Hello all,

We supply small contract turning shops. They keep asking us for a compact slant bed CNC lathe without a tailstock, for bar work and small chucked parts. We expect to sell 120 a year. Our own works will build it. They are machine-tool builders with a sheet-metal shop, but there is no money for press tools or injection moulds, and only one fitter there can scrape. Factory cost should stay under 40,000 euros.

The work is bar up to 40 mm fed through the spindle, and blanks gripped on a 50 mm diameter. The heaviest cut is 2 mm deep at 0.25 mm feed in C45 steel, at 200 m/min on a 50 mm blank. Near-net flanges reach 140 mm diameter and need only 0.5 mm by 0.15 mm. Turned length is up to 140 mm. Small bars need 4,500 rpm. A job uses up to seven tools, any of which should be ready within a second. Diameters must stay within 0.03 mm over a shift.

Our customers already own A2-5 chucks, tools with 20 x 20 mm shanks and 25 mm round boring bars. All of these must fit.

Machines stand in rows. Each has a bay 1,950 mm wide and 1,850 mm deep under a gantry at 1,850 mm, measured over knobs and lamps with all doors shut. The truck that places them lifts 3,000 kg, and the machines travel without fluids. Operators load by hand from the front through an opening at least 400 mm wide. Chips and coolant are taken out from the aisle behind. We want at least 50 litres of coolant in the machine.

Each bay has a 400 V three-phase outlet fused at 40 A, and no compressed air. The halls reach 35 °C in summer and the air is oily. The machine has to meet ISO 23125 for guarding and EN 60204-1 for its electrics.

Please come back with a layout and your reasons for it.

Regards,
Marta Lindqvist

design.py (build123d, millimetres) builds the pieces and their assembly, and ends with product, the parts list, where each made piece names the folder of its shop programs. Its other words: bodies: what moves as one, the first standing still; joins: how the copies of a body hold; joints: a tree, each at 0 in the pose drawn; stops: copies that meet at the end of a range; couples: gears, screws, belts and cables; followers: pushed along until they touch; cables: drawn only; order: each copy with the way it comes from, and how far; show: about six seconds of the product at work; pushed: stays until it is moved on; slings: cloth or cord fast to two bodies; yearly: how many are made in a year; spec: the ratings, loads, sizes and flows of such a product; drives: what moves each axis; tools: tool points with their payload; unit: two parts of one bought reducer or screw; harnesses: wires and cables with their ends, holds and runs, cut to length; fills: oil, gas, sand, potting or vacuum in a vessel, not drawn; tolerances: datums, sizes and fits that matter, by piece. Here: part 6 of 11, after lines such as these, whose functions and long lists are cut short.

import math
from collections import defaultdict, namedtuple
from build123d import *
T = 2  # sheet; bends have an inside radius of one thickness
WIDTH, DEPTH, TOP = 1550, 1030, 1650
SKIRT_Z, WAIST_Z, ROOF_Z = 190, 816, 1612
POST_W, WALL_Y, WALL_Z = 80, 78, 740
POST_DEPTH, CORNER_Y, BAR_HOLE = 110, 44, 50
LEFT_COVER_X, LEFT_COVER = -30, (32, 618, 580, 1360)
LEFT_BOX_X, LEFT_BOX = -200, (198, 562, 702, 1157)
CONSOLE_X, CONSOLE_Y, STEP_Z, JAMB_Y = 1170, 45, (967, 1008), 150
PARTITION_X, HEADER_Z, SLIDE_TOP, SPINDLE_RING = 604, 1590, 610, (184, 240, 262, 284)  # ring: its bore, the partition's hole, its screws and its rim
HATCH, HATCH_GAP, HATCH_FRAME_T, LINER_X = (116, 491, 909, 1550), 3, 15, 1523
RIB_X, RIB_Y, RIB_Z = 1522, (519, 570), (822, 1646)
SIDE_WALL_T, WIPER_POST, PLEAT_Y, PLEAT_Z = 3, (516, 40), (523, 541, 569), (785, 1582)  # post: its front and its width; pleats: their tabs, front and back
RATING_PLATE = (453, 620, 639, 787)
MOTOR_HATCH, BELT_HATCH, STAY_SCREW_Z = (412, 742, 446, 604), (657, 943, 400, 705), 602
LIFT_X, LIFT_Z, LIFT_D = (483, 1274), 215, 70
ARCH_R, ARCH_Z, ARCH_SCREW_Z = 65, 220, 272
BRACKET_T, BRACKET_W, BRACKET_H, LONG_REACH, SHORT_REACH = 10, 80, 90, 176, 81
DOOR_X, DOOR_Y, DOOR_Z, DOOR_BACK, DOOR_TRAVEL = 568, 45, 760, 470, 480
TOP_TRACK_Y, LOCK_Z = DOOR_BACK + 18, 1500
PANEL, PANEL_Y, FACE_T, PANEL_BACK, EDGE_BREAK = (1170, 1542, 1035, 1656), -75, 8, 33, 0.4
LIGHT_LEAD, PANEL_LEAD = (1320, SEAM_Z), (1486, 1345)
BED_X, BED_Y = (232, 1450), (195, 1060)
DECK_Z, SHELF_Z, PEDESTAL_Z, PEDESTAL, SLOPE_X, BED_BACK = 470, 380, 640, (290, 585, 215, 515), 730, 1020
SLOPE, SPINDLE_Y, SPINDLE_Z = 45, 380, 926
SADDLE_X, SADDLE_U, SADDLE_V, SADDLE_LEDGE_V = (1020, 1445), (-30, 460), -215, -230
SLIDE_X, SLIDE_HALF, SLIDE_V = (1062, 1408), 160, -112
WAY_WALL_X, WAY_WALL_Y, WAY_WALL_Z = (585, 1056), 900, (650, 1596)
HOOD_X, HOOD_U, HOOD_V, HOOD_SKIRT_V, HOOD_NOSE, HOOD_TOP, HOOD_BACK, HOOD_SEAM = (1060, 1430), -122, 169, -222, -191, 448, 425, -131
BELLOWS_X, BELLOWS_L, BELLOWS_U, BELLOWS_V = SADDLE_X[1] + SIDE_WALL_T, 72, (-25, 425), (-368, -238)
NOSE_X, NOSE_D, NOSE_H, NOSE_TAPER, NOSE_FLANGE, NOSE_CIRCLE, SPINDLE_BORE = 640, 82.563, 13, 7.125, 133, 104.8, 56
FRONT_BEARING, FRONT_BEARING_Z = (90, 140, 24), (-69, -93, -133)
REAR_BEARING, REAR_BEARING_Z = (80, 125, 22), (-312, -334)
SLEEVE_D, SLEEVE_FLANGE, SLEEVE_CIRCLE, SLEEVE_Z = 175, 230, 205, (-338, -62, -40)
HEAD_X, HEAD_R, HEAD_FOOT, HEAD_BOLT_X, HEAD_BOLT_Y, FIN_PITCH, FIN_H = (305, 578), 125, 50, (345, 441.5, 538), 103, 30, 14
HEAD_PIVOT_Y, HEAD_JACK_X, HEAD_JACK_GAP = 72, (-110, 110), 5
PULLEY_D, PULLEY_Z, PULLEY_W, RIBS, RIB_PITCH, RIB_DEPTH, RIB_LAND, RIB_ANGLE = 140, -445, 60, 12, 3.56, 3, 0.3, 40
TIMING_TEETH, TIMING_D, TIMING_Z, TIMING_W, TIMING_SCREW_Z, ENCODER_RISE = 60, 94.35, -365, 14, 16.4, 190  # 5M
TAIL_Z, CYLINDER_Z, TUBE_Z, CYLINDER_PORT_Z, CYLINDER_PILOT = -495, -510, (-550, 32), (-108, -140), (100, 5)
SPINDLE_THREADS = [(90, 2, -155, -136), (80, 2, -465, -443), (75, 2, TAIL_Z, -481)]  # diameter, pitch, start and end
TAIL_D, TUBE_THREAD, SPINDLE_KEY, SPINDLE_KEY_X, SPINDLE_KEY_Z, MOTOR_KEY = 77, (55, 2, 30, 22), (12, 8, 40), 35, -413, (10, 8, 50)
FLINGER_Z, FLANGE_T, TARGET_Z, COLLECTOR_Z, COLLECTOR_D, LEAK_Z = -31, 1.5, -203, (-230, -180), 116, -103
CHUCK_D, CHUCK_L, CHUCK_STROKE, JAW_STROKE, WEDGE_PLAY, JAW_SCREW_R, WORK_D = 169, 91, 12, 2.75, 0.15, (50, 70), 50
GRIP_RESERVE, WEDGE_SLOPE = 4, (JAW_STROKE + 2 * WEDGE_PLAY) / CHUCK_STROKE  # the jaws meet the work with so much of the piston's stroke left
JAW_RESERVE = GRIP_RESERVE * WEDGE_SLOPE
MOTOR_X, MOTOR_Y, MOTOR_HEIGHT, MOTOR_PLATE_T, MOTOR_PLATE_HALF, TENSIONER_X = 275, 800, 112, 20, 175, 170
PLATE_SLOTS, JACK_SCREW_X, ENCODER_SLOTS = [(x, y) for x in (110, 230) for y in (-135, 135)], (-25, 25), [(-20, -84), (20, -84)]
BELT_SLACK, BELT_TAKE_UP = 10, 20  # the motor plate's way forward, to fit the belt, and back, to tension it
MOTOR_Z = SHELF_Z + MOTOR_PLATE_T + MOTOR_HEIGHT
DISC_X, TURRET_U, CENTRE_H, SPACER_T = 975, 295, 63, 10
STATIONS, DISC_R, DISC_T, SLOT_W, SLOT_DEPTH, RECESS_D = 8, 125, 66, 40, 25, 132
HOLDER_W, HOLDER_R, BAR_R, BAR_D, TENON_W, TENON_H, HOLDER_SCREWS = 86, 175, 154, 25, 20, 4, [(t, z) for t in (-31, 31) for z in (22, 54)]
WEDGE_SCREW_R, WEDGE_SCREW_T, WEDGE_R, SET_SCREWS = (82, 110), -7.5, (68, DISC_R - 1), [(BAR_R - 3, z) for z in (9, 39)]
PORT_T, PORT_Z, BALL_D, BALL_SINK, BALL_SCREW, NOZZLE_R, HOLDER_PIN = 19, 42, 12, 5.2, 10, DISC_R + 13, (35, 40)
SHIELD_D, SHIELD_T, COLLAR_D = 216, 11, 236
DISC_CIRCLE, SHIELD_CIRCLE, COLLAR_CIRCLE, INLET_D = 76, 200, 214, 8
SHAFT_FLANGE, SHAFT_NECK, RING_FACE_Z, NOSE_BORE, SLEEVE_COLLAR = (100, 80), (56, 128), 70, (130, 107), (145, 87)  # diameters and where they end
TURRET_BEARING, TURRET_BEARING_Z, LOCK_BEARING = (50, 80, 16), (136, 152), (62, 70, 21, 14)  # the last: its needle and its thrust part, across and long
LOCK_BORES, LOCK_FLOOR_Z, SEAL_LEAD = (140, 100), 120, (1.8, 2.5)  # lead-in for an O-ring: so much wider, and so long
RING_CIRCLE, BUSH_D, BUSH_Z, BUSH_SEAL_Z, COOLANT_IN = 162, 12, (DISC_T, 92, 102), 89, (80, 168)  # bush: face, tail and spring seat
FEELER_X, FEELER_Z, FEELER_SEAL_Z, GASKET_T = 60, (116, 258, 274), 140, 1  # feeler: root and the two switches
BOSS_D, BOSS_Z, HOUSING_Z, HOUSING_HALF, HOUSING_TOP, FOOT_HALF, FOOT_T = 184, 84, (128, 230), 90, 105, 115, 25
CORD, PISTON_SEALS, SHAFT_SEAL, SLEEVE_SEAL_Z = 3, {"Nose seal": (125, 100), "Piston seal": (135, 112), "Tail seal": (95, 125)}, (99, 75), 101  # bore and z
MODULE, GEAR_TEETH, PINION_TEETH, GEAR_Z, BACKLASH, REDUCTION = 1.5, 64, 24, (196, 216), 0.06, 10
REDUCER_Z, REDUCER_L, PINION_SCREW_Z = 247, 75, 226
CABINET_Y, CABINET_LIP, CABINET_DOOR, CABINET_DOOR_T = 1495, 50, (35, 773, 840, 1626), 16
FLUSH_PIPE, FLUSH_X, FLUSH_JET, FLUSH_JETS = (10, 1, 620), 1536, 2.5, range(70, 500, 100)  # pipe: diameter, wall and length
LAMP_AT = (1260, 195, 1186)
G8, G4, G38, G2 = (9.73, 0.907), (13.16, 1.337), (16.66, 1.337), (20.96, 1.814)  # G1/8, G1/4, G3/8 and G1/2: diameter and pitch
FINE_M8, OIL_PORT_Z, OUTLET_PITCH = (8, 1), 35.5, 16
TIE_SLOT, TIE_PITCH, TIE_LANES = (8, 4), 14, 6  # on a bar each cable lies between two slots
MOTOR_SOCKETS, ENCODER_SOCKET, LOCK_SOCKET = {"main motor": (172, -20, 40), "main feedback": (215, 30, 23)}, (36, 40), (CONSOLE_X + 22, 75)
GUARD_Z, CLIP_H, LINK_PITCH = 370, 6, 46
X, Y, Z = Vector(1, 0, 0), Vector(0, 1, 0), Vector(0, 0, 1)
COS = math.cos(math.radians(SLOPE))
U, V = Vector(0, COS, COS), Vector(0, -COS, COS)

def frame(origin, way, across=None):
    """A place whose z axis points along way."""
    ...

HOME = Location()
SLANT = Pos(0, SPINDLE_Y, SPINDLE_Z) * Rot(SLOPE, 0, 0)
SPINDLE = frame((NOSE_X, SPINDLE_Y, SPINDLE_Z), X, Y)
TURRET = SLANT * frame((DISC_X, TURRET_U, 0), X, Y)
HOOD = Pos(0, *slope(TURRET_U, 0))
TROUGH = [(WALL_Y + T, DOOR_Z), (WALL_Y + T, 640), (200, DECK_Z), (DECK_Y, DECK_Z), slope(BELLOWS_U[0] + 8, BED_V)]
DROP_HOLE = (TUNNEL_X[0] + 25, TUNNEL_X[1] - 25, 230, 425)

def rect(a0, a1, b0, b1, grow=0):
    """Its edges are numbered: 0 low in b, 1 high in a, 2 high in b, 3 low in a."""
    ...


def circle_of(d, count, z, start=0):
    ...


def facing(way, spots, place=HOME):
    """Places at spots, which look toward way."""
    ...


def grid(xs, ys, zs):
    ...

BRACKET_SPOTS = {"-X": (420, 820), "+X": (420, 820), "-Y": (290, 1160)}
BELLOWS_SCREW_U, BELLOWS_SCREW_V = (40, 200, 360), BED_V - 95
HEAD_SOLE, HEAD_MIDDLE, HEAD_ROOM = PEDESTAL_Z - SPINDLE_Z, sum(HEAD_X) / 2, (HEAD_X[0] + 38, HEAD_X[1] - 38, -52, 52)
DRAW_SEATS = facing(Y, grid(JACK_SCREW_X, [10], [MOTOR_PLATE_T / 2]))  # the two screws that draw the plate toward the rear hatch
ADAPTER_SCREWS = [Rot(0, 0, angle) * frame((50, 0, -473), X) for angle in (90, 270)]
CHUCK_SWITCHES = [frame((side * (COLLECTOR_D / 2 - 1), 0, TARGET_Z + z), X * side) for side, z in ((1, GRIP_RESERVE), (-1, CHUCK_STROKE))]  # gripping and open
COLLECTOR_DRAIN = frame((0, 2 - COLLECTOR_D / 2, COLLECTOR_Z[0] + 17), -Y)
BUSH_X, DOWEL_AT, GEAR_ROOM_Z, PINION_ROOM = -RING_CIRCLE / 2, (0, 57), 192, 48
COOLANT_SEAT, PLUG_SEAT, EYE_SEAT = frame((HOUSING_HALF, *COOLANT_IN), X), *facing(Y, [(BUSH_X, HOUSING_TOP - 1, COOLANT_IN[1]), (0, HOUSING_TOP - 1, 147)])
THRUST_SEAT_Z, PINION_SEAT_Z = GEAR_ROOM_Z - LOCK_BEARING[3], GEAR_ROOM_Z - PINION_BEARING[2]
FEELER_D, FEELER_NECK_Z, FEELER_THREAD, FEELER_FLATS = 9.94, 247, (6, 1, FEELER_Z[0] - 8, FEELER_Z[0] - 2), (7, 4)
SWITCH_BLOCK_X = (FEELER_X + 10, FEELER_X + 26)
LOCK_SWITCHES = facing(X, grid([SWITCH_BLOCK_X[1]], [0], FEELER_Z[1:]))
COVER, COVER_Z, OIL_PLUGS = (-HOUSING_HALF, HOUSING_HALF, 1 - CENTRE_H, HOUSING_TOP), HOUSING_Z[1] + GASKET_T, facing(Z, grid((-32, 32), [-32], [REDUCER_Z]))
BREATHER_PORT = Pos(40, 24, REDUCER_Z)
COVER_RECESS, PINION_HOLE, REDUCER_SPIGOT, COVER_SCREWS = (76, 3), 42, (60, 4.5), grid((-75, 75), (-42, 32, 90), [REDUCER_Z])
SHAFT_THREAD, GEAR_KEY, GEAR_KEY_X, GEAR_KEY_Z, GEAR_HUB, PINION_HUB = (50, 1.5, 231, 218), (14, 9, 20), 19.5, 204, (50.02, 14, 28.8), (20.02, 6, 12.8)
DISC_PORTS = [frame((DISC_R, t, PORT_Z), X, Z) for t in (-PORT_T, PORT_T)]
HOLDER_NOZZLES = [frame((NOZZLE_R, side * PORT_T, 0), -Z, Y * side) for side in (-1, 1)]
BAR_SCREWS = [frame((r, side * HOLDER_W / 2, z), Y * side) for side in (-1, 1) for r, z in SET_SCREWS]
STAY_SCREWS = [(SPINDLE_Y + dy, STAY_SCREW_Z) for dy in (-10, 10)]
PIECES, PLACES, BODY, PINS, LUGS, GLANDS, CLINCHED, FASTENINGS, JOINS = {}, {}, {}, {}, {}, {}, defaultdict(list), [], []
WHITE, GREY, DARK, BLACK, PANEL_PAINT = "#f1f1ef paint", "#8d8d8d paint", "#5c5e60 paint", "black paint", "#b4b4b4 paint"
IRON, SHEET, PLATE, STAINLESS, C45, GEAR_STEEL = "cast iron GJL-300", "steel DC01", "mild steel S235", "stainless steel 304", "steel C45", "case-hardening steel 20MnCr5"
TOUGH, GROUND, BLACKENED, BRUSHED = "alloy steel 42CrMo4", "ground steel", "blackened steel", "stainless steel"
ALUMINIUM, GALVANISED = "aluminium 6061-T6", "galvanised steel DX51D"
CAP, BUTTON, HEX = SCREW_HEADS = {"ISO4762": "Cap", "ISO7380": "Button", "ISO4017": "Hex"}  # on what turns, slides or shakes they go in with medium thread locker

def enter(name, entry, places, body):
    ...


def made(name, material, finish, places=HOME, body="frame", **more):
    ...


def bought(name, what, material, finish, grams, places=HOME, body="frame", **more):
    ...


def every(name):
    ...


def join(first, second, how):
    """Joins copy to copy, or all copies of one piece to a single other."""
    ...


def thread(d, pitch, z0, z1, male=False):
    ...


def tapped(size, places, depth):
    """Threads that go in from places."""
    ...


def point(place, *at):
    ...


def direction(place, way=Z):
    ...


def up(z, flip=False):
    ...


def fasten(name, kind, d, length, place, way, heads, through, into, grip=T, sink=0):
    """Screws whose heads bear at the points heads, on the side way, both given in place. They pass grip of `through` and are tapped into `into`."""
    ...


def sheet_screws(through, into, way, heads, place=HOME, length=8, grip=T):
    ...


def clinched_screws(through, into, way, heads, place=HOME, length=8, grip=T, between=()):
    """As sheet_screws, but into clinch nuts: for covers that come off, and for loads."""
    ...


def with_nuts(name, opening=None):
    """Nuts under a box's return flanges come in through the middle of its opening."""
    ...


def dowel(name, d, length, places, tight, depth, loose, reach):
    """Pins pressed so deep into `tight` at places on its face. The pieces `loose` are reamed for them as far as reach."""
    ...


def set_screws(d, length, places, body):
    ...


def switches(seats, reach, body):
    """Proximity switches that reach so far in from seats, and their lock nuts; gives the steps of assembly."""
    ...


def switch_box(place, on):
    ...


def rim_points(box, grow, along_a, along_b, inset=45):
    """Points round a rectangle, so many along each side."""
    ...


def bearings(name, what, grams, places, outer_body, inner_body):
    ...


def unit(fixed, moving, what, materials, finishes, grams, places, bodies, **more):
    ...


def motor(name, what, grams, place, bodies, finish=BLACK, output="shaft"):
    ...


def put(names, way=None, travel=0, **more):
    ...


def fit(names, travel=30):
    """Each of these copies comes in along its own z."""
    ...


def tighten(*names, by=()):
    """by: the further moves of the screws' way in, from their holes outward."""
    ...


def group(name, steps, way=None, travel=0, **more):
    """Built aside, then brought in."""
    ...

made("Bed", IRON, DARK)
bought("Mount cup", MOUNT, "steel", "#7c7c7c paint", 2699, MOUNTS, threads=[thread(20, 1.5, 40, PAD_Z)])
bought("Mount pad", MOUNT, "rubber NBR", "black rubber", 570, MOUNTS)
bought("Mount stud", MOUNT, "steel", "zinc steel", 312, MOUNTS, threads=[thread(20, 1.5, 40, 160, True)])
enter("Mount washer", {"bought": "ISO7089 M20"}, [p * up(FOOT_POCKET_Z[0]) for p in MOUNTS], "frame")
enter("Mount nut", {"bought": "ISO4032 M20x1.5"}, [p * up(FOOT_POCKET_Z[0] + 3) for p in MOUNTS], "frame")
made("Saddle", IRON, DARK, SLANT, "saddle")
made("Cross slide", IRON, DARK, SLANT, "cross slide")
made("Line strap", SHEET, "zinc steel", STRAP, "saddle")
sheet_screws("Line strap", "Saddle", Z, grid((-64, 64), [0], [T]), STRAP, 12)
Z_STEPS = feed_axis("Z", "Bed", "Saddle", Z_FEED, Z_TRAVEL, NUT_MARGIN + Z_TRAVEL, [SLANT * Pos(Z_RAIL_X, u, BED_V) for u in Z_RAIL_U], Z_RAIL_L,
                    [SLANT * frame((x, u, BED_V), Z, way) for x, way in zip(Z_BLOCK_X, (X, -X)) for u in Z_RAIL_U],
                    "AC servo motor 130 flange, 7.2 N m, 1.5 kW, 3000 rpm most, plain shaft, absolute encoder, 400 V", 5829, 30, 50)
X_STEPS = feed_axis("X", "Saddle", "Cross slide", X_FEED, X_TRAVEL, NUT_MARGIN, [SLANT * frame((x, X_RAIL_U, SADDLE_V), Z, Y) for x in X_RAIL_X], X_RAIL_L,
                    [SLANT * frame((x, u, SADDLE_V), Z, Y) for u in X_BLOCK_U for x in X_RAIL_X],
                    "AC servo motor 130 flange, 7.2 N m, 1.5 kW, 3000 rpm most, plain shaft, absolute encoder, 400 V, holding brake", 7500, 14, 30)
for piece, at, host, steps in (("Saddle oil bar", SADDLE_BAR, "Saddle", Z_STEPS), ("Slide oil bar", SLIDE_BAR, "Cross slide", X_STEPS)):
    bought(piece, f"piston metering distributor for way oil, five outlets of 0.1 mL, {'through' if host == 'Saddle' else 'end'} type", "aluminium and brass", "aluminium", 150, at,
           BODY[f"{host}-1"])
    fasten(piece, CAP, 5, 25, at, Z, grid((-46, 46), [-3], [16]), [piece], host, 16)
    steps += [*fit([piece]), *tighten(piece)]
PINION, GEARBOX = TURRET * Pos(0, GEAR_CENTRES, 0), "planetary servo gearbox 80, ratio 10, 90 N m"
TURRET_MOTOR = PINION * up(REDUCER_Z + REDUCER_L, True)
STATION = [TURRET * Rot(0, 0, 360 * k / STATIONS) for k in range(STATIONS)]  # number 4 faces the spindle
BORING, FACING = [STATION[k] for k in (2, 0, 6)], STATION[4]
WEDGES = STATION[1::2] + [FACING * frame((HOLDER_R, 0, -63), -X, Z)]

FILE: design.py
made("Turret housing", IRON, DARK, TURRET, "cross slide")
made("Turret spacer", C45, GROUND, TURRET, "cross slide")
made("Turret cover", C45, BLACKENED, TURRET, "cross slide")
made("Fixed ring", GEAR_STEEL, GROUND, TURRET, "cross slide")
made("Release sleeve", TOUGH, "steel", TURRET, "cross slide")
made("Lock piston", GEAR_STEEL, GROUND, TURRET, "lock piston")
made("Feeler rod", C45, "steel", TURRET * Pos(FEELER_X, 0, 0), "lock piston", threads=[thread(*FEELER_THREAD, True)])
enter("Feeler seal", {"bought": "ORING 7.5x1.5"}, TURRET * Pos(FEELER_X, 0, FEELER_SEAL_Z), "lock piston")

made("Switch block", ALUMINIUM, "aluminium", TURRET, "cross slide", threads=tapped(FINE_M8, LOCK_SWITCHES, 16))
made("Cover gasket", "rubber NBR", "black rubber", TURRET, "cross slide")
bought("Oil plug", "screw plug DIN 908 G1/8 with sealing ring", "steel", "zinc steel", 7, [TURRET * p for p in OIL_PLUGS], "cross slide", threads=[thread(*G8, 0, -8, True)])
bought("Breather", "breather plug G1/8 with sintered filter and sealing ring", "brass", "brass", 10, TURRET * BREATHER_PORT, "cross slide", threads=[thread(*G8, 0, -8, True)])
BUSH = TURRET * Pos(BUSH_X, 0, 0)
made("Coolant bush", "bronze CuSn12", "bronze", BUSH, "cross slide")
enter("Bush seal", {"bought": "ORING 9.5x1.5"}, BUSH * up(BUSH_SEAL_Z), "cross slide")
made("Bush spring", STAINLESS, "steel", BUSH * up(BUSH_Z[1]), "cross slide")
bought("Coolant plug", "screw plug DIN 908 G1/4 with sealing ring", "stainless steel", "steel", 15, TURRET * PLUG_SEAT, "cross slide", threads=[thread(*G4, 0, -12, True)])
for piece, (root, z) in PISTON_SEALS.items():
    enter(piece, {"bought": f"ORING {root}x{CORD}"}, TURRET * up(z), "lock piston")
enter("Piston seal", PIECES["Piston seal"], TURRET * up(SLEEVE_SEAL_Z), "cross slide")
enter("Shaft seal", {"bought": f"ORING {SHAFT_SEAL[0]}x{CORD}"}, TURRET * up(SHAFT_SEAL[1]), "cross slide")
made("Bearing spacer", C45, GROUND, TURRET * up(SHAFT_NECK[1]), "turret")
for piece in ("Turret shaft", "Turning ring", "Turret gear"):
    made(piece, GEAR_STEEL, GROUND, TURRET, "turret")
PIECES["Turret shaft"]["threads"] = [thread(*SHAFT_THREAD, True)]
made("Turret pinion", GEAR_STEEL, GROUND, PINION, "turret pinion")
PINION_RACES, = bearings("Pinion", "deep groove ball bearing 61906-2RS, 30 x 47 x 9", 49, [PINION * up(PINION_SEAT_Z)], "cross slide", "turret pinion")
TURRET_RACES, = bearings("Turret", "angular contact bearing 7010, 50 x 80 x 16, 15 deg, P4", 260, [TURRET * up(TURRET_BEARING_Z[1], True)], "cross slide", "turret")
# The piston's force on the turning ring goes through the shaft, its lock nut and the gear's hub into the thrust rollers, and so back into the housing.
unit("Lock bearing", "Lock bearing washer", "combined needle and thrust roller bearing NKXR 50, 177 kN static thrust", ("bearing steel 100Cr6",) * 2, (GROUND, GROUND), (190, 100),
     TURRET * up(THRUST_SEAT_Z), ("cross slide", "turret"))
bought("Gear key", "parallel key DIN 6885 B 14 x 9 x 20", C45, "steel", 20, TURRET * Pos(GEAR_KEY_X, 0, GEAR_KEY_Z), "turret")
bought("Turret lock nut", "precision lock nut M50 x 1.5, 70 x 14, radial screws", TOUGH, BLACKENED, 190, TURRET * up(GEAR_Z[1]), "turret", threads=[thread(50, 1.5, 0, 14)])
unit("Reducer", "Reducer output", GEARBOX, ("steel", "steel"), ("aluminium", "steel"), (1700, 250), PINION * up(REDUCER_Z), ("cross slide", "turret pinion"))
bought("Reducer input", GEARBOX, "steel", "steel", 190, PINION * up(REDUCER_Z), "turret rotor")
motor("Turret motor", "AC servo motor 80 flange, 2.4 N m, 0.75 kW, plain shaft, absolute encoder, 400 V", (2088, 312), TURRET_MOTOR, ("cross slide", "turret rotor"))
made("Tool disc", TOUGH, GROUND, TURRET, "turret")
made("Debris shield", C45, BLACKENED, TURRET, "turret")
made("Disc cap", PLATE, BLACKENED, TURRET, "turret")
HOLDERS = made("Boring holder", TOUGH, BLACKENED, BORING, "turret") + made("Facing holder", TOUGH, BLACKENED, FACING, "turret")
NOZZLES = [s * p for s in STATION[1::2] for p in DISC_PORTS] + [s * p for s in BORING + [FACING] for p in HOLDER_NOZZLES]
bought("Coolant nozzle", "ball coolant nozzle 12 in a seat ring, bore 5", "stainless steel 303", "steel", 5, [p * up(-BALL_SINK) for p in NOZZLES], "turret")
enter("Sunk screw M6x10", {"bought": "ISO10642 M6x10", "finish": "zinc steel"}, [p * Pos(BALL_SCREW, 0, 0) for p in NOZZLES], "turret")
made("Port sleeve", "rubber NBR", "black rubber", [s * p for s in STATION[::2] for p in DISC_PORTS], "turret")
BAR_CLAMPS = set_screws(8, 20, [s * p * up(-2) for s in BORING for p in BAR_SCREWS], "turret")
made("Wedge seat", TOUGH, GROUND, WEDGES, "turret")
made("Clamp wedge", TOUGH, BLACKENED, WEDGES, "turret")
bought("Turning tool", "turning tool 20 x 20 with CNMG 12 insert", TOUGH, BLACKENED, 270, STATION[7], "turret", prop=True)
dowel("Lock piston", 8, 20, facing(-Z, [(*DOWEL_AT, LOCK_FLOOR_Z)], TURRET), "Turret housing", 10, [], 0)
dowel("Fixed ring", 8, 20, facing(-Z, circle_of(RING_CIRCLE, 2, BOSS_Z, 90), TURRET), "Turret housing", 10, ["Fixed ring"], 14)
DISC_DOWELS, JIG_GROUND = circle_of(DISC_CIRCLE, 2, SHAFT_FLANGE[1], 30), 0.01  # their holes in shaft and turning ring lie within a zone of this diameter
dowel("Tool disc", 8, 32, facing(-Z, DISC_DOWELS, TURRET), "Turning ring", 12, ["Turret shaft", "Tool disc"], 22)
dowel("Turret cover", 6, 20, facing(Z, [(-75, -5, HOUSING_Z[1]), (75, 61, HOUSING_Z[1])], TURRET), "Turret housing", 10, ["Cover gasket", "Turret cover"], 17)
dowel("Turret foot", 10, 50, facing(Y, [(-102.5, -CENTRE_H - SPACER_T, 197.5), (102.5, -CENTRE_H - SPACER_T, 197.5)], TURRET), "Cross slide", 16, ["Turret spacer", "Turret housing"], 35)
join("Turret inner ring", "Turret shaft", "press")
set_screws(4, 6, PINION * frame((-16, 0, PINION_SCREW_Z), -X), "turret pinion")
join("Reducer input", "Turret motor shaft", "clamp")
fasten("Turret foot", CAP, 12, 60, TURRET, Y, grid((-102.5, 102.5), [FOOT_T - CENTRE_H], (142, 179, 216)), ["Turret housing", "Turret spacer"], "Cross slide", FOOT_T + SPACER_T)
fasten("Fixed ring", CAP, 6, 20, TURRET, -Z, circle_of(RING_CIRCLE, 8, 77, 22.5), ["Fixed ring"], "Turret housing", 7, 7)
fasten("Turning ring", CAP, 6, 16, TURRET, -Z, circle_of(DISC_CIRCLE, 2, 73, 90), ["Turret shaft"], "Turning ring", 7, 7)
fasten("Tool disc", CAP, 8, 50, TURRET, -Z, circle_of(DISC_CIRCLE, 6, 40), ["Tool disc", "Turret shaft"], "Turning ring", 40, 12)
fasten("Turret cover", CAP, 8, 30, TURRET, Z, COVER_SCREWS, ["Turret cover", "Cover gasket"], "Turret housing", REDUCER_Z - HOUSING_Z[1])
fasten("Switch block", CAP, 5, 45, TURRET, Z, grid([sum(SWITCH_BLOCK_X) / 2], (-12, 12), [REDUCER_Z + 36]), ["Switch block"], "Turret cover", 36)
fasten("Reducer", CAP, 6, 20, PINION, -Z, circle_of(70, 4, REDUCER_Z - 9.5, 45), ["Turret cover"], "Reducer", 9.5, 6.5)  # bedded in liquid gasket
fasten("Reducer hub", CAP, 5, 16, PINION * up(REDUCER_Z), Y, [(15, 5, 61)], ["Reducer input"], "Reducer input", 5.5, 18)
fasten("Turret motor", CAP, 6, 20, TURRET_MOTOR, -Z, circle_of(90, 4, -8, 45), ["Turret motor"], "Reducer", 8)
fasten("Debris shield", CAP, 5, 12, TURRET, Z, circle_of(SHIELD_CIRCLE, 4, DISC_T + SHIELD_T / 2, 180 / STATIONS), ["Debris shield"], "Tool disc", SHIELD_T / 2, SHIELD_T / 2)
sheet_screws("Disc cap", "Tool disc", -Z, circle_of(110, 3, SLOT_DEPTH - 2, 15), TURRET, 12, 5)
for k, (holder, at) in enumerate(zip(HOLDERS, BORING + [FACING])):
    fasten("Holders", CAP, 8, 45, at, X, [(DISC_R + 33, t, z) for t, z in HOLDER_SCREWS], [holder], "Tool disc", 33, 17)
    join(enter("Dowel 8x16", {"bought": "ISO2338 8x16"}, at * frame((DISC_R + 10, *HOLDER_PIN), -X), "turret")[0], holder, "press")
for k, at in enumerate(WEDGES):
    fasten("Wedges", CAP, 6, 25, at, -Z, grid(WEDGE_SCREW_R, [WEDGE_SCREW_T], [9]), [f"Clamp wedge-{k + 1}", f"Wedge seat-{k + 1}"], "Facing holder" if k == 4 else "Tool disc", 16, 8)
TURRET_STEPS = [put("Turret spacer", V, 30), *group("turret", [
    put("Turret housing"), put(TURRET_RACES, -X, 90), put(PINION_RACES, X, 60), PINS["Lock piston"], PINS["Fixed ring"],
    PINS["Turret cover"], *fit(["Coolant plug"]), put("Bush spring", -X, 30), *group("coolant bush", [put("Coolant bush"), put("Bush seal", X, 10)], -X, 30),
    *group("lock piston", [put("Lock piston"), *(put(f"{seal}-1", way, 40) for seal, way in zip(PISTON_SEALS, (-X, X, X))),
                           put("Feeler rod", X, 20), put("Feeler seal", X, 140)], -X, 200),
    *group("release sleeve", [put("Release sleeve"), put("Piston seal-2", X, 20)], -X, 40), *group("fixed ring", [put("Fixed ring"), put("Shaft seal", -X, 20)], -X, 40),
    *tighten("Fixed ring"),
    *group("turret shaft", [put("Turret shaft"), put("Turning ring", X, 170), *tighten("Turning ring"), PINS["Tool disc"], put("Bearing spacer", X, 120)], -X, 190),
    put(["Lock bearing", "Lock bearing washer"], X, 80),  # after the shaft: while that is pressed in, a sleeve through this bearing's seat backs the inner ring
    put("Gear key", path=[U * 12, X * 60]), put("Turret gear", X, 60), put("Turret lock nut", X, 40), put("Cover gasket", X, 60),
    *group("turret drive", [put(["Reducer", "Reducer output", "Reducer input"]), put("Turret cover", -X, 60), *tighten("Reducer"), put("Turret pinion", -X, 60),
                            put("Set screw M4x6", -U, 100), put(["Turret motor", "Turret motor shaft"], X, 50), *tighten("Turret motor"), *tighten("Reducer hub", by=[V * 60])], X,
           60), *tighten("Turret cover"),
    *fit(["Oil plug", "Breather", "Switch block"]), *tighten("Switch block"), *switches([TURRET * p for p in LOCK_SWITCHES], 20, "cross slide")], V, 100), *tighten("Turret foot"), PINS["Turret foot"],
    *switch_box(SLANT * frame((1350, TURRET_U, SLIDE_V), Z, Y), "Cross slide")]
DISC_STEPS = [*group("disc", [put("Tool disc"), put("Debris shield", X, 20), *tighten("Debris shield")], -X, 40),
              *tighten("Tool disc"), put("Disc cap", -X, 40), *tighten("Disc cap to Tool disc"),
              *fit(["Port sleeve"]), *(step for holder, pin, at in zip(HOLDERS, every("Dowel 8x16"), BORING + [FACING])
                                       for step in group(holder.lower(), [put(holder), *fit([pin])], direction(at, X), 20)),
              *tighten("Holders"), *fit(["Coolant nozzle", "Sunk screw M6x10", *BAR_CLAMPS], 24), put("Turning tool", -X, 40),
              *(put(f"{piece}-{k + 1}", -direction(at), 30) for k, at in enumerate(WEDGES) for piece in ("Wedge seat", "Clamp wedge")), *tighten("Wedges")]

# ---- Way covers
for piece in ("Hood left", "Hood right", "Hood nose", "Hood lid", "Apron"):
    made(piece, STAINLESS, BRUSHED, HOOD, "cross slide")
made("Apron cheek", STAINLESS, BRUSHED, [HOOD * Pos(x, 0, 0) for x in (HOOD_X[0], SLIDE_X[1])], "cross slide")
COLLAR = HOOD * frame((HOOD_X[0], 0, 0), -X, U)
made("Hood seal", "rubber NBR", "black rubber", COLLAR, "cross slide")
made("Hood collar", STAINLESS, BRUSHED, COLLAR, "cross slide")
made("Way wall", STAINLESS, BRUSHED, HOME, "saddle")
WIPER, WIPER_SCREWS = Pos(HOOD_X[0], WAY_WALL_Y, 1135), grid([-25], [-3], (30, 222.5, 415))
bought("Hood wiper", "wiper strip on a steel back, 445 long", "steel and rubber NBR", "steel", 220, WIPER, "saddle")
bought("Way bellows", "bellows way cover 450 x 130, 8 folds, 50 to 300 long", "rubber coated fabric", "black rubber", 450, SLANT * Pos(BELLOWS_X, 0, 0), flexible=True)
made("Side wall", STAINLESS, BRUSHED, HOME, "saddle")
bought("Side bellows", "flat pleated cover 797 x 28, 10 folds, 45 to 350 long", "rubber coated fabric", "black rubber", 650, flexible=True)
PLEAT_SCREWS = [PLEAT_Y[0] + 9], (PLEAT_Z[0] + 75, sum(PLEAT_Z) / 2, PLEAT_Z[1] - 75)
sheet_screws("Side bellows", "Side wall", X, grid([BELLOWS_X + T], *PLEAT_SCREWS), length=6)
made("Bellows plate", STAINLESS, BRUSHED, SLANT)
join("Apron cheek", "Apron", "weld")  # TIG, as are all corner seams of the covers
join("Hood left", "Hood nose", "weld")
for k, (side, x, cheek_x, way) in enumerate((("Hood left", HOOD_X[0], HOOD_X[0], -X), ("Hood right", HOOD_X[1], SLIDE_X[1] + T, X))):
    fasten(side, BUTTON, 6, 12, SLANT, way, grid([x], [TURRET_U + u for u in (-60, 40, 140)], [-140]), [side], "Cross slide")
    fasten("Apron", BUTTON, 6, 12, SLANT, way, [(cheek_x, TURRET_U - 142, -150)], [f"Apron cheek-{k + 1}"], "Cross slide")
    clinched_screws("Hood lid", side, Z, grid([x - 15 * way.X], (HOOD_BACK - 170, HOOD_BACK - 30), [HOOD_TOP + T]), HOOD)
clinched_screws("Hood collar", "Hood left", Z, circle_of(COLLAR_CIRCLE, 4, 2 * T, 20), COLLAR, 10, 2 * T, ["Hood seal"])
clinched_screws("Hood nose", "Apron", -Y, grid((1088, 1382), [TURRET_U + HOOD_U], [SLIDE_V + 17]), SLANT)
clinched_screws("Hood lid", "Hood nose", V, grid((1115, 1245, 1375), [HOOD_SEAM + 9], [HOOD_SEAM + 9 + (HOOD_V + T) / COS]), HOOD)
sheet_screws("Hood wiper", "Way wall", -Y, WIPER_SCREWS, WIPER, grip=3)
fasten("Way wall", BUTTON, 6, 12, SLANT, Z, grid([SADDLE_X[0] + 15], (80, 170, 260, 440), [SADDLE_LEDGE_V + T]), ["Way wall"], "Saddle")
fasten("Way bellows to Saddle", BUTTON, 5, 12, SLANT, X, grid([BELLOWS_X + T], (40, 200, 360), [BELLOWS_V[1] - 10]), ["Way bellows", "Side wall"], "Saddle", T + SIDE_WALL_T)
sheet_screws("Way bellows", "Bellows plate", -X, grid([BELLOWS_X + BELLOWS_L - T], (40, 200, 360), [BELLOWS_V[1] - 10]), SLANT, 6)
fasten("Bellows plate", BUTTON, 6, 12, SLANT, X, grid([BED_X[1] + T], BELLOWS_SCREW_U, [BELLOWS_SCREW_V]), ["Bellows plate"], "Bed")
COVER_STEPS = [*group("apron", [*with_nuts("Apron"), put("Apron cheek-1", -X, 20), put("Apron cheek-2", X, 20)], V, 250), *tighten("Apron"),
               *group("hood", [*with_nuts("Hood nose"), *group("hood left", with_nuts("Hood left"), -X, 40)], -X, 420), *tighten("Hood left", "Hood nose to Apron"),
               *fit(["Hood seal", "Hood collar"], 60), *tighten("Hood collar to Hood left"), *group("hood right", with_nuts("Hood right"), X, 60), *tighten("Hood right"),
               put("Hood lid", Z, 60), *tighten("Hood lid to Hood nose", "Hood lid to Hood left", "Hood lid to Hood right"),
               put("Bellows plate", path=[X * 3, V * 400]), *tighten("Bellows plate"),
               *group("side wall", [put("Side wall"), put("Side bellows", X, 60), *tighten("Side bellows to Side wall")], X, 60),
               put("Way bellows", V, 160), *tighten("Way bellows to Saddle", "Way bellows to Bellows plate", by=[Z * 900]),
               *DISC_STEPS,
               put("Way wall", path=[V * 3, X * -100]), *tighten("Way wall"), put("Hood wiper", -Y, 30), *tighten("Hood wiper to Way wall")]

# ---- Spindle, main drive and chuck
AXIS = Pos(0, SPINDLE_Y, SPINDLE_Z)
CYLINDER, MAIN_MOTOR, MOTOR_PLATE = SPINDLE * up(CYLINDER_Z), Pos(MOTOR_X, MOTOR_Y, MOTOR_Z), Pos(MOTOR_X + 5, MOTOR_Y, SHELF_Z)
MOTOR_PULLEY, ENCODER = frame((NOSE_X + PULLEY_Z, MOTOR_Y, MOTOR_Z), X, Y), frame((HEAD_X[0], SPINDLE_Y, SPINDLE_Z + ENCODER_RISE), X, Y)
TENSIONER, GRIPPING = MOTOR_PLATE * Pos(TENSIONER_X, MOTOR_PLATE_HALF + BELT_TAKE_UP + 10, 0), up(GRIP_RESERVE)
JAWS, JAW_BODIES = [SPINDLE * Rot(0, 0, 120 * k) * Pos(JAW_RESERVE, 0, 0) for k in range(3)], ["jaw 1", "jaw 2", "jaw 3"]
CHUCK, ROTARY = "hollow three-jaw wedge power chuck 169, bore 45, A2-5, 6000 rpm", "hollow rotary hydraulic cylinder, bore 46, stroke 12, 22 kN at 40 bar, with check valves"
made("Headstock", IRON, DARK, AXIS)
made("Spindle sleeve", IRON, GROUND, SPINDLE)
made("Front cap", C45, BLACKENED, SPINDLE)
made("Rear cap", C45, BLACKENED, SPINDLE)
made("Outer spacer", C45, GROUND, SPINDLE * up(FRONT_BEARING_Z[1], True))
made("Spindle", GEAR_STEEL, GROUND, SPINDLE, "spindle",
     threads=[*(thread(*size, True) for size in SPINDLE_THREADS), *tapped((10, 1.5), [Pos(*p) for p in circle_of(NOSE_CIRCLE, 12, 0)[1:]], 17)])
made("Drive button", C45, GROUND, SPINDLE * Pos(NOSE_CIRCLE / 2, 0, 0), "spindle")
made("Inner spacer", C45, GROUND, SPINDLE * up(FRONT_BEARING_Z[1], True), "spindle")
FRONT_RACES = bearings("Front", "angular contact bearing 7018, 90 x 140 x 24, 15 deg, P4", 1150,
                       [SPINDLE * up(z) for z in FRONT_BEARING_Z[:2]] + [SPINDLE * up(FRONT_BEARING_Z[2] + FRONT_BEARING[2], True)], "frame", "spindle")
REAR_RACES = bearings("Rear", "angular contact bearing 7016, 80 x 125 x 22, 15 deg, P4", 850, [SPINDLE * up(REAR_BEARING_Z[0], flip) for flip in (False, True)], "frame", "spindle")
bought("Front lock nut", "precision lock nut M90 x 2, 120 x 20, radial screws", TOUGH, BLACKENED, 730, SPINDLE * up(FRONT_BEARING_Z[2], True), "spindle", threads=[thread(90, 2, 0, 20)])
bought("Rear lock nut", "precision lock nut M80 x 2, 105 x 18, radial screws", TOUGH, BLACKENED, 483, SPINDLE * up(PULLEY_Z, True), "spindle", threads=[thread(80, 2, 0, 18)])
bought("Spindle key", "parallel key DIN 6885 A 12 x 8 x 40", C45, "steel", 28, SPINDLE * Pos(SPINDLE_KEY_X, 0, SPINDLE_KEY_Z), "spindle")
made("Encoder ring", C45, BLACKENED, SPINDLE * up(TIMING_Z), "spindle")
made("Spindle pulley", C45, BLACKENED, SPINDLE * up(PULLEY_Z), "spindle")
made("Cylinder adapter", C45, BLACKENED, SPINDLE, "spindle", threads=[thread(*SPINDLE_THREADS[2])])
ADAPTER_LOCKS = set_screws(6, 10, [SPINDLE * p * up(TAIL_D / 2 - 40) for p in ADAPTER_SCREWS], "spindle")
bought("Cylinder body", ROTARY, "steel", "steel", 7800, CYLINDER, "spindle")
bought("Cylinder piston", ROTARY, "steel", "steel", 1700, CYLINDER * GRIPPING, "draw tube", threads=[thread(55, 2, -15, TUBE_Z[0] - CYLINDER_Z)])
bought("Oil distributor", ROTARY, "aluminium", "aluminium", 2400, CYLINDER,
       threads=tapped(G4, facing(Y, grid([0], [75], CYLINDER_PORT_Z)), 13) + tapped(G2, [frame((0, -75, LEAK_Z), -Y)], 13))
made("Cylinder stay", PLATE, "zinc steel", AXIS)
made("Coolant collector", ALUMINIUM, "aluminium", CYLINDER, threads=tapped(FINE_M8, CHUCK_SWITCHES, 11) + tapped(G38, [COLLECTOR_DRAIN], 11))
made("Draw tube", C45, BLACKENED, SPINDLE * GRIPPING, "draw tube", threads=[thread(55, 2, TUBE_Z[0], TUBE_Z[0] + 30, True), thread(55, 2, TUBE_Z[1], TUBE_Z[1] - 22, True)])
bought("Chuck body", CHUCK, "steel", GROUND, 9900, SPINDLE, "spindle")
bought("Chuck wedge", CHUCK, "steel", GROUND, 500, SPINDLE * GRIPPING, "draw tube", threads=[thread(55, 2, 16, TUBE_Z[1])])
bought("Master jaw", CHUCK, "steel", GROUND, 310, JAWS, JAW_BODIES)
bought("Jaw nut", "T-nut for a 6 inch power chuck, slot 12, two M10", "steel", BLACKENED, 45, JAWS, JAW_BODIES)
made("Top jaw", C45, "steel", JAWS, JAW_BODIES)
bought("Workpiece", "bar blank 50 x 90", C45, "bright steel", 1385, SPINDLE * up(CHUCK_L + 1), "spindle", prop=True)
motor("Main motor", "AC spindle servo motor 7.5 / 11 kW, 1500 to 6000 rpm, 400 V, on feet, with fan", (67500, 4500), MAIN_MOTOR, ("frame", "main rotor"))
made("Motor pulley", C45, BLACKENED, MOTOR_PULLEY, "main rotor")
made("Pulley washer", C45, BLACKENED, MOTOR_PULLEY * up(-6), "main rotor")
made("Motor plate", PLATE, DARK, MOTOR_PLATE)
made("Tension block", C45, BLACKENED, TENSIONER)
bought("Main belt", "ribbed belt 12 PK 1620", "rubber CR", "black rubber", 390, frame((NOSE_X + PULLEY_Z, SPINDLE_Y, SPINDLE_Z), X, (0, MOTOR_Y - SPINDLE_Y, MOTOR_Z - SPINDLE_Z)))
motor("Encoder", "spindle encoder 58 x 46, clamp flange, 1024 a turn, 5 V", (260, 40), ENCODER, ("frame", "encoder"))
made("Encoder bracket", PLATE, "zinc steel", ENCODER)
made("Encoder pulley", ALUMINIUM, "aluminium", ENCODER * up(-30), "encoder")
bought("Encoder belt", "timing belt 680-5M, 9 wide", "rubber CR", "black rubber", 25, SPINDLE * up(TIMING_Z) * Rot(0, 0, 90))
FLANGES = [ENCODER * up(FLANGE_T - 30, True), ENCODER * up(TIMING_W - FLANGE_T - 30)]
for copy, at in zip(made("Pulley flange", "aluminium 5052-H32", "aluminium", FLANGES, "encoder"), FLANGES):
    fasten("Flanges", BUTTON, 3, 6, at, Z, circle_of(74, 3, FLANGE_T), [copy], "Encoder pulley", FLANGE_T)
bought("Lock washer", "wedge-locking washer pair M12, 13 x 19.5 x 2.5", "steel", "zinc steel", 3, MOTOR_PULLEY * up(-6, True), "main rotor")
dowel("Pulley washer", 4, 14, facing(-Z, [(-25, 0, 0)], MOTOR_PULLEY), "Motor pulley", 8, ["Pulley washer"], 6)
join("Drive button", "Spindle", "press")
fasten("Drive button", CAP, 6, 14, PLACES["Drive button"][0], Z, [(0, 0, -1.5)], ["Drive button"], "Spindle", 4.5, 6.5)
set_screws(3, 8, PLACES["Encoder pulley"][0] * frame((0, 13, TIMING_SCREW_Z), Y), "encoder")
fasten("Headstock", CAP, 16, 80, AXIS, Z, grid(HEAD_BOLT_X, (-HEAD_BOLT_Y, HEAD_BOLT_Y), [PEDESTAL_Z + HEAD_FOOT - SPINDLE_Z]), ["Headstock"], "Bed", HEAD_FOOT)
HEAD_BOLTS = FASTENINGS[-1].copies
dowel("Headstock", 12, 32, facing(Z, [(HEAD_MIDDLE, HEAD_PIVOT_Y, HEAD_SOLE)], AXIS), "Bed", 18, ["Headstock"], 16)
ALIGNER = AXIS * Pos(HEAD_MIDDLE, -HEAD_R - HEAD_JACK_GAP - 10, HEAD_SOLE)
made("Aligning bar", C45, BLACKENED, ALIGNER)
fasten("Aligning bar", CAP, 10, 40, ALIGNER, Z, grid((-60, 60), [0], [25]), ["Aligning bar"], "Bed", 25)
HEAD_JACK_NUTS = enter("Jack nut", {"bought": "ISO4032 M10"}, facing(-Y, grid(HEAD_JACK_X, [-10], [12]), ALIGNER), "frame")
fasten("Head jacks", HEX, 10, 40, ALIGNER, -Y, grid(HEAD_JACK_X, [HEAD_JACK_GAP - 30], [12]), [], "Aligning bar", 20 - HEAD_JACK_GAP)
fasten("Sleeve", CAP, 10, 30, SPINDLE, Z, circle_of(SLEEVE_CIRCLE, 8, SLEEVE_Z[1] + 11, 22.5), ["Spindle sleeve"], "Headstock", 11, 11)
fasten("Front cap", CAP, 6, 25, SPINDLE, Z, circle_of(160, 8, -27, 22.5), ["Front cap"], "Spindle sleeve", 13, 7)  # the gutter's drain runs between two of them
fasten("Rear cap", CAP, 6, 20, SPINDLE, -Z, circle_of(150, 4, SLEEVE_Z[0] - 10), ["Rear cap"], "Spindle sleeve", 10)
fasten("Collector", CAP, 5, 60, CYLINDER, -Z, circle_of(102, 4, COLLECTOR_Z[0], 45), ["Coolant collector"], "Oil distributor", COLLECTOR_Z[1] - COLLECTOR_Z[0])
fasten("Cylinder", CAP, 10, 80, CYLINDER, -Z, circle_of(132, 6, -62), ["Cylinder body"], "Cylinder adapter", 62, 23)
fasten("Chuck", CAP, 10, 90, SPINDLE, Z, circle_of(NOSE_CIRCLE, 6, 76, 30), ["Chuck body"], "Spindle", 76, 15)
fasten("Distributor", CAP, 6, 25, CYLINDER, -Z, grid((-10, 10), [-85], [-145]), ["Oil distributor"], "Cylinder stay", 17)
fasten("Main motor", CAP, 12, 35, MAIN_MOTOR, Z, grid((55, 285), (-120, 120), [18 - MOTOR_HEIGHT]), ["Main motor"], "Motor plate", 18)
enter("Plate washer", {"bought": "ISO7089 M12"}, [MOTOR_PLATE * Pos(*at, MOTOR_PLATE_T) for at in PLATE_SLOTS], "frame")
fasten("Motor plate", CAP, 12, 45, MOTOR_PLATE, Z, [(*at, MOTOR_PLATE_T + 2.5) for at in PLATE_SLOTS], [], "Bed", MOTOR_PLATE_T + 2.5)
fasten("Tension block", CAP, 10, 40, TENSIONER, Z, grid((-85, 85), [0], [25]), ["Tension block"], "Bed", 25)
DRAW_SCREWS = enter("Hex screw M10x65", {"bought": f"{HEX} M10x65", "finish": "zinc steel"}, [TENSIONER * seat for seat in DRAW_SEATS], "frame")
fasten("Motor pulley", CAP, 12, 35, MOTOR_PULLEY, -Z, [(0, 0, -8.5)], ["Pulley washer"], "Main motor shaft", 8.5)
fasten("Encoder", BUTTON, 4, 10, ENCODER, -Z, circle_of(48, 3, -5, 90), ["Encoder bracket"], "Encoder", 5)
fasten("Encoder bracket", CAP, 6, 16, ENCODER, -Z, [(*at, -5) for at in ENCODER_SLOTS], [], "Headstock", 5)
for k, at in enumerate(JAWS):
    fasten("Jaws", CAP, 10, 30, at, Z, [(r, 0, CHUCK_L + 16) for r in JAW_SCREW_R], [f"Top jaw-{k + 1}"], f"Jaw nut-{k + 1}", 12, 14)

SPINDLE_STEPS = [
    *fit(["Motor plate", "Plate washer"]), *tighten("Motor plate"),
    put("Tension block", Z, 40), *tighten("Tension block"), put(DRAW_SCREWS, Y, 70),
    put(["Main motor", "Main motor shaft"], path=[Z * 20, X * -480]),
    *tighten("Main motor"), put("Motor pulley", -X, 70), put("Pulley washer", -X, 20), PINS["Pulley washer"], *fit(["Lock washer"]), *tighten("Motor pulley"),
    PINS["Headstock"], *group("headstock", [put("Headstock"), *group("cartridge", [
        put("Spindle"), put("Drive button", X, 30), *tighten("Drive button"),
        *(put(part, -X, 500) for part in ("Front cap", *FRONT_RACES[:2], "Inner spacer", "Outer spacer", FRONT_RACES[2], "Front lock nut", "Spindle sleeve")),
        *tighten("Front cap"), *(put(part, -X, 230) for part in (*REAR_RACES, "Rear cap")), *tighten("Rear cap"), put("Encoder ring", -X, 180), put("Spindle key", Y, 30),
        put("Spindle pulley", -X, 130), put("Rear lock nut", -X, 70)], X, 460), *tighten("Sleeve"), put("Cylinder adapter", -X, 40), *fit(ADAPTER_LOCKS),
        *group("cylinder", [put(["Cylinder body", "Cylinder piston", "Oil distributor"]), put("Draw tube", X, 60)], -X, 570), *tighten("Cylinder"),
        put("Coolant collector", -X, 40), *tighten("Collector"), *switches([CYLINDER * p for p in CHUCK_SWITCHES], 16, "frame"),
        put("Encoder bracket", Z, 80), *tighten("Encoder bracket"), put(["Encoder", "Encoder shaft"], X, 50),
        *tighten("Encoder"), *group("encoder pulley", [put("Encoder pulley"), *fit(["Pulley flange"]), *tighten("Flanges")], -X, 30),
        put("Set screw M3x8", Z, 60), put("Encoder belt", in_place="wound")], Z, 150),  # both belts are endless, and are slipped on slack
    *(put(HEAD_BOLTS[k::2], path=[Z * 85, way * 36, Z * 400]) for k, way in enumerate((-Y, Y))), put("Main belt", in_place="wound"),
    *group("aligner", [put("Aligning bar"), *fit(HEAD_JACK_NUTS), *tighten("Head jacks")], -Y, 60), *tighten("Aligning bar"),
    put("Cylinder stay", -Z, 80), *tighten("Distributor"), *switch_box(AXIS * frame((T + 6, 0, -206), X, -Z), "Cylinder stay"), put("Partition-1", X, 100),
    put(["Chuck body", "Chuck wedge", "Master jaw"], X, 50), *tighten("Chuck"), *(put(f"Jaw nut-{k + 1}", direction(at, X), 60) for k, at in enumerate(JAWS)),
    put("Top jaw", X, 20), *tighten("Jaws"), put("Workpiece", X, 50)]

# ---- Enclosure
for piece in ("Left frame", "Left cover", "Cylinder guard", "Front panel", "Right panel", "Corner angle", "Rear panel", "Front wall", "Roof", "Partition", "Chip trough",
              "Left chip slide", "Right chip slide", "Track angle", "Belt guard", "Front guard", "Side guard", "Door gutter", "Post side", "Post floor", "Door sill",
              "Sill angle", "Motor cover", "Belt cover"):
    made(piece, SHEET, WHITE)
for piece in ("Right wall", "Console wall", "Door jamb", "Hatch", "Hatch liner", "Wall rib", "Roof duct", "Bellows header"):
    made(piece, SHEET, GREY)
made("Hatch frame", PLATE, GREY)
FLUSH = frame((FLUSH_X, TROUGH[0][0] + T, TROUGH[-1][1] + T * COS + FLUSH_PIPE[0] / 2), Y, (-1, 0, -1))
made("Flush pipe", PLATE, WHITE, FLUSH)
bought("Hose clip", "worm drive hose clip 12 to 20, 9 wide", "stainless steel", "steel", 15, FLUSH * up(FLUSH_PIPE[2] - 15) * Rot(0, 0, 45))
join("Hose clip", "Flush pipe", "clamp")
made("Arch cover", SHEET, WHITE, [Pos(x, 0, 0) for x in LIFT_X])
made("Rating plate", "aluminium 5052-H32", WHITE)
made("Bar sleeve", PLATE, WHITE, frame((LEFT_BOX_X + T, SPINDLE_Y, SPINDLE_Z), X))
made("Wall guide", STAINLESS, BRUSHED)
enter("Partition wiper", {**PIECES["Hood wiper"]}, [frame((PARTITION_X, WAY_WALL_Y, 1145), Z, Y), SLANT * frame((PARTITION_X, 40, SADDLE_LEDGE_V + T), Y, -Z)], "frame")
for piece in ("Status lens", "Status strip"):
    made(piece, "acrylic", "#46f046 plastic", up(TOP))
bought("Status light", "LED signal module red amber green 24 V 2 W", "PC", "white plastic", 15, up(TOP))
bought("Work lamp", "ribbed LED work lamp 40 x 280 on two feet, 8 W, 24 V, IP67", "aluminium and glass", "white plastic", 450, Pos(*LAMP_AT))
LINER_STUDS = [(400, 1195), (400, 1290)]
enter("Liner washer", {"bought": "ISO7089 M8"}, [frame((LINER_X, y, z), -X) for y, z in LINER_STUDS], "frame")
enter("Liner nut", {"bought": "ISO4032 M8"}, [frame((LINER_X + T, y, z), X) for y, z in LINER_STUDS], "frame")
BRACKETS = {"Long bracket": [(BED_X[0], y, -X, "Left frame") for y in BRACKET_SPOTS["-X"]] + [(x, BED_Y[0], -Y, "Front panel") for x in BRACKET_SPOTS["-Y"]],
            "Short bracket": [(BED_X[1], y, X, "Right panel") for y in BRACKET_SPOTS["+X"]]}
for (piece, spots), reach in zip(BRACKETS.items(), (LONG_REACH, SHORT_REACH)):
    for x, y, way, panel in spots:
        at = frame((x, y, SKIRT_Z + T), Z, way)
        bracket, = made(piece, PLATE, DARK, at)
        fasten("Brackets", CAP, 10, 30, at, X, grid([BRACKET_T], (-22, 22), [BRACKET_H - 22]), [bracket], "Bed", BRACKET_T)
        fasten(f"Foot of {panel}", BUTTON, 8, 12, at, -Z, grid([reach], (-22, 22), [-T]), [panel], bracket)
for first, second in (("Corner angle", "Right panel"), ("Console wall", "Right wall"), ("Door jamb", "Console wall"), ("Hatch frame", "Right wall"), ("Wall rib", "Right wall"),
                      ("Liner nut", "Hatch liner"), ("Hatch liner", "Hatch"), ("Left chip slide", "Chip trough"), ("Right chip slide", "Chip trough"), ("Post side", "Left frame"),
                      ("Door sill", "Front wall"), ("Sill angle", "Right panel"), ("Front guard", "Front panel"), ("Side guard", "Right panel"), ("Bar sleeve", "Cylinder guard"),
                      ("Door gutter", "Front panel"), ("Roof duct", "Console wall"), ("Bellows header", "Console wall"), ("Post floor", "Left frame"),
                      ("Flush pipe", "Chip trough")):
    join(first, second, "weld")  # MIG, stitched; tight in the trough and the gutter's corners, and the work room's other seams are sealed
sheet_screws("Side bellows", "Wall rib", -X, grid([RIB_X - T], *PLEAT_SCREWS))
join("Status strip", "Status lens", "glue")
join("Status strip", "Left frame", "glue")
for wiper, at in zip(every("Partition wiper"), PLACES["Partition wiper"]):
    fasten("Partition wipers", BUTTON, 5, 8, at, -Y, WIPER_SCREWS, [wiper], "Partition", 3)
made("Spindle ring", STAINLESS, BRUSHED, SPINDLE * up(PARTITION_X - NOSE_X))
sheet_screws("Spindle ring", "Partition", Z, circle_of(SPINDLE_RING[2], 3, T, 90), PLACES["Spindle ring"][0], 6)
sheet_screws("Roof", "Wall guide", Z, grid((420, 720, 1020), [WAY_WALL_Y + 52], [ROOF_Z]))
sheet_screws("Door sill", "Sill angle", Y, [(WIDTH - 20, WALL_Y + T, DOOR_Z + 14)])
clinched_screws("Left cover", "Left frame", -X, [(-T, y, z) for y, z in rim_points(LEFT_COVER, 10, 0, 3)])
clinched_screws("Belt cover", "Left frame", -X, [(-T, y, z) for y, z in rim_points(BELT_HATCH, 10, 2, 0)])
clinched_screws("Cylinder guard", "Left cover", -X, [(LEFT_COVER_X - T, y, z) for y, z in rim_points(LEFT_BOX, 10, 0, 3)])
fasten("Left frame to Cylinder stay", BUTTON, 5, 8, HOME, -X, [(0, y, z) for y, z in STAY_SCREWS], [], "Cylinder stay")
sheet_screws("Front panel", "Post side", X, grid([POST_W + T], [20], (260, 515, 770)))
sheet_screws("Corner angle", "Front panel", Y, grid([WIDTH - 20], [CORNER_Y + T], (260, 470, 680)))
sheet_screws("Front wall", "Post side", X, grid([POST_W + T], [WALL_Y + 18], (800, 1180, 1560)))
sheet_screws("Chip trough", "Door sill", Y, grid((760, 1110, 1460), [WALL_Y + 2 * T], [WALL_Z + 10]))
sheet_screws("Front wall", "Partition", -Y, grid([PARTITION_X - 15], [WALL_Y], (880, 1220, 1560)))
sheet_screws("Roof", "Front wall", Z, grid((140, 390, 640), [WALL_Y + 32], [ROOF_Z]))
sheet_screws("Roof", "Partition", Z, grid([PARTITION_X - 15], (200, 400, 800), [ROOF_Z]))
sheet_screws("Roof", "Left frame", X, grid([POST_W + T], (200, 570, 940), [ROOF_Z - 15]))
sheet_screws("Roof", "Door jamb", -X, grid([CONSOLE_X - T], (500, 740, 980), [HEADER_Z + 9]))
clinched_screws("Right panel", "Right wall", -Z, grid([WIDTH - 16], (160, 400, 740, 950), [WAIST_Z - T]))
WAIST_SCREWS = [put(copy, path=[Z * -12, Y * (DEPTH - 40 - at.position.Y), X * -45, Y * 200]) for copy, at in zip(FASTENINGS[-1].copies, FASTENINGS[-1].places)]
sheet_screws("Hatch", "Hatch frame", -X, [(WIDTH - HATCH_FRAME_T - 2 * T, y, z) for y, z in rim_points(HATCH, 13, 2, 3)])
clinched_screws("Rear panel", "Left frame", Y, grid([45], [DEPTH + T], (240, 500, 760)))
clinched_screws("Rear panel", "Right panel", Y, grid([WIDTH - 24], [DEPTH + T], (240, 500, 760)))
clinched_screws("Motor cover", "Rear panel", Y, [(x, DEPTH + 2 * T, z) for x, z in rim_points(MOTOR_HATCH, 10, 2, 0)])
clinched_screws("Cabinet shell-1", "Left frame", Y, grid([45], [DEPTH + T], (900, 1230, 1560)))
clinched_screws("Cabinet shell-1", "Right wall", Y, grid([WIDTH - 24], [DEPTH + T], (900, 1230, 1560)))
OILER = Pos(190, DEPTH + T, 480)
clinched_screws("Way oiler-1", "Rear panel", Y, grid((-72, 72), [4], [225]), OILER, 10, 4)
sheet_screws("Track angle", "Roof", Z, grid((140, 470, 800, 1130), [TOP_TRACK_Y + 22], [ROOF_Z + 3]), grip=3)
sheet_screws("Work lamp", "Door jamb", Y, grid((-17, 17), [JAMB_Y - LAMP_AT[1] + 3], (8, 272)), Pos(*LAMP_AT), grip=3)
for k, x in enumerate(LIFT_X):
    fasten("Arch covers", BUTTON, 5, 8, HOME, -Y, [(x, -T, ARCH_SCREW_Z)], [f"Arch cover-{k + 1}"], "Front panel")
fasten("Liner studs", CAP, 8, 12, HOME, -X, [(LINER_X - 1.6, y, z) for y, z in LINER_STUDS], ["Hatch liner"], "Liner nut", 1.6 + T)
fasten("Rating plate", BUTTON, 3, 6, HOME, X, [(WIDTH + 1, y, z) for y, z in rect(*RATING_PLATE, -8)], ["Rating plate"], "Right panel", 1)
fasten("Status lamp", CAP, 4, 20, HOME, -Z, grid((14, POST_W - 14), [15], [TOP - T - 8]), ["Status light", "Left frame"], "Status lens", T + 8)
fasten("Belt guard", BUTTON, 6, 12, HOME, -X, grid([BED_X[0] - T], (260, 610, 960), [GUARD_Z - 18]), ["Belt guard"], "Bed")
fasten("Chip trough", BUTTON, 6, 12, HOME, Z, grid((DROP_HOLE[0] + 25, DROP_HOLE[1] - 25), (DROP_HOLE[2] - 16, DROP_HOLE[3] + 16), [DECK_Z + T]), ["Chip trough"], "Bed")

# ---- Tie bridges, welded on before the coat, and the way oil line's clips
ENCODER_LEAD_X, LOOM_Y = point(ENCODER, 0, 0, ENCODER_SOCKET[0]).X, -14

TIE_POINTS = {  # the piece, its wall, the spot on that, the way off it and the cables' way
    **{name: ("Tie bar", "Left frame", (T, 930, z), X, Z) for name, z in (("wall low", 1010), ("wall high", 1350))},
    **{f"beam {k}": ("Tie bridge", "Left frame", (POST_W / 2, y, TOP - T), -Z, -Y) for k, y in enumerate((800, 490, 180), 1)},
    "hatch": ("Tie bridge", "Left frame", (T, 800, 842), X, -Y), "cover": ("Tie bridge", "Left frame", (T, 617, 690), X, -Z),
    "stay": ("Tie bridge", "Left frame", (T, 470, 575), X, -Y),
    "roof 1": ("Tie bridge", "Roof", (170, 800, ROOF_Z - T), -Z, (X - Y) * COS), "roof 2": ("Tie bridge", "Roof", (ENCODER_LEAD_X, 470, ROOF_Z - T), -Z, -Y),
    **{name: ("Tie bar", "Cabinet shell", (T, 1315, z), X, Z) for name, z in (("mains low", 1090), ("mains high", 1300))},
    "floor": ("Tie bar", "Cabinet floor", (1172, 1172, WAIST_Z + T), Z, Y),
    **{name: ("Tie bridge", "Cabinet floor", (105, y, WAIST_Z + T), Z, Y) for name, y in (("floor back", 1180), ("floor front", 1390))},
    "door": ("Tie bridge", "Cabinet door", (90, CABINET_Y + CABINET_DOOR_T - T, 1130), -Y, Z),
    **{name: ("Tie bar", "Console wall", (PANEL_LEAD[0] - 2.5 * TIE_PITCH, y, TOP - T), -Z, -Y) for name, y in (("duct back", 940), ("duct front", 250))},
    "lock": ("Tie bridge", "Console wall", (1270, 95, TOP - T), -Z, -X), "console": ("Tie bridge", "Console wall", (1460, CONSOLE_Y + T, 1500), Y, -Z),
    "bed earth": ("Tie bridge", "Cabinet shell", (630, DEPTH, 962), -Y, X),
    "panel back": ("Tie bridge", "Panel back", (1365, PANEL_BACK - T, 1290), -Y, Z), "stop": ("Tie bridge", "Panel back", (1285, PANEL_BACK - T, 1270), -Y, -Z),
    "panel side": ("Tie bridge", "Panel box", (PANEL[0] + T, LOOM_Y, 1260), X, Z), "panel floor": ("Tie bridge", "Panel box", (1285, LOOM_Y, PANEL[2] + T), Z, -X)}
TIES, TIE_STEPS = {}, defaultdict(list)
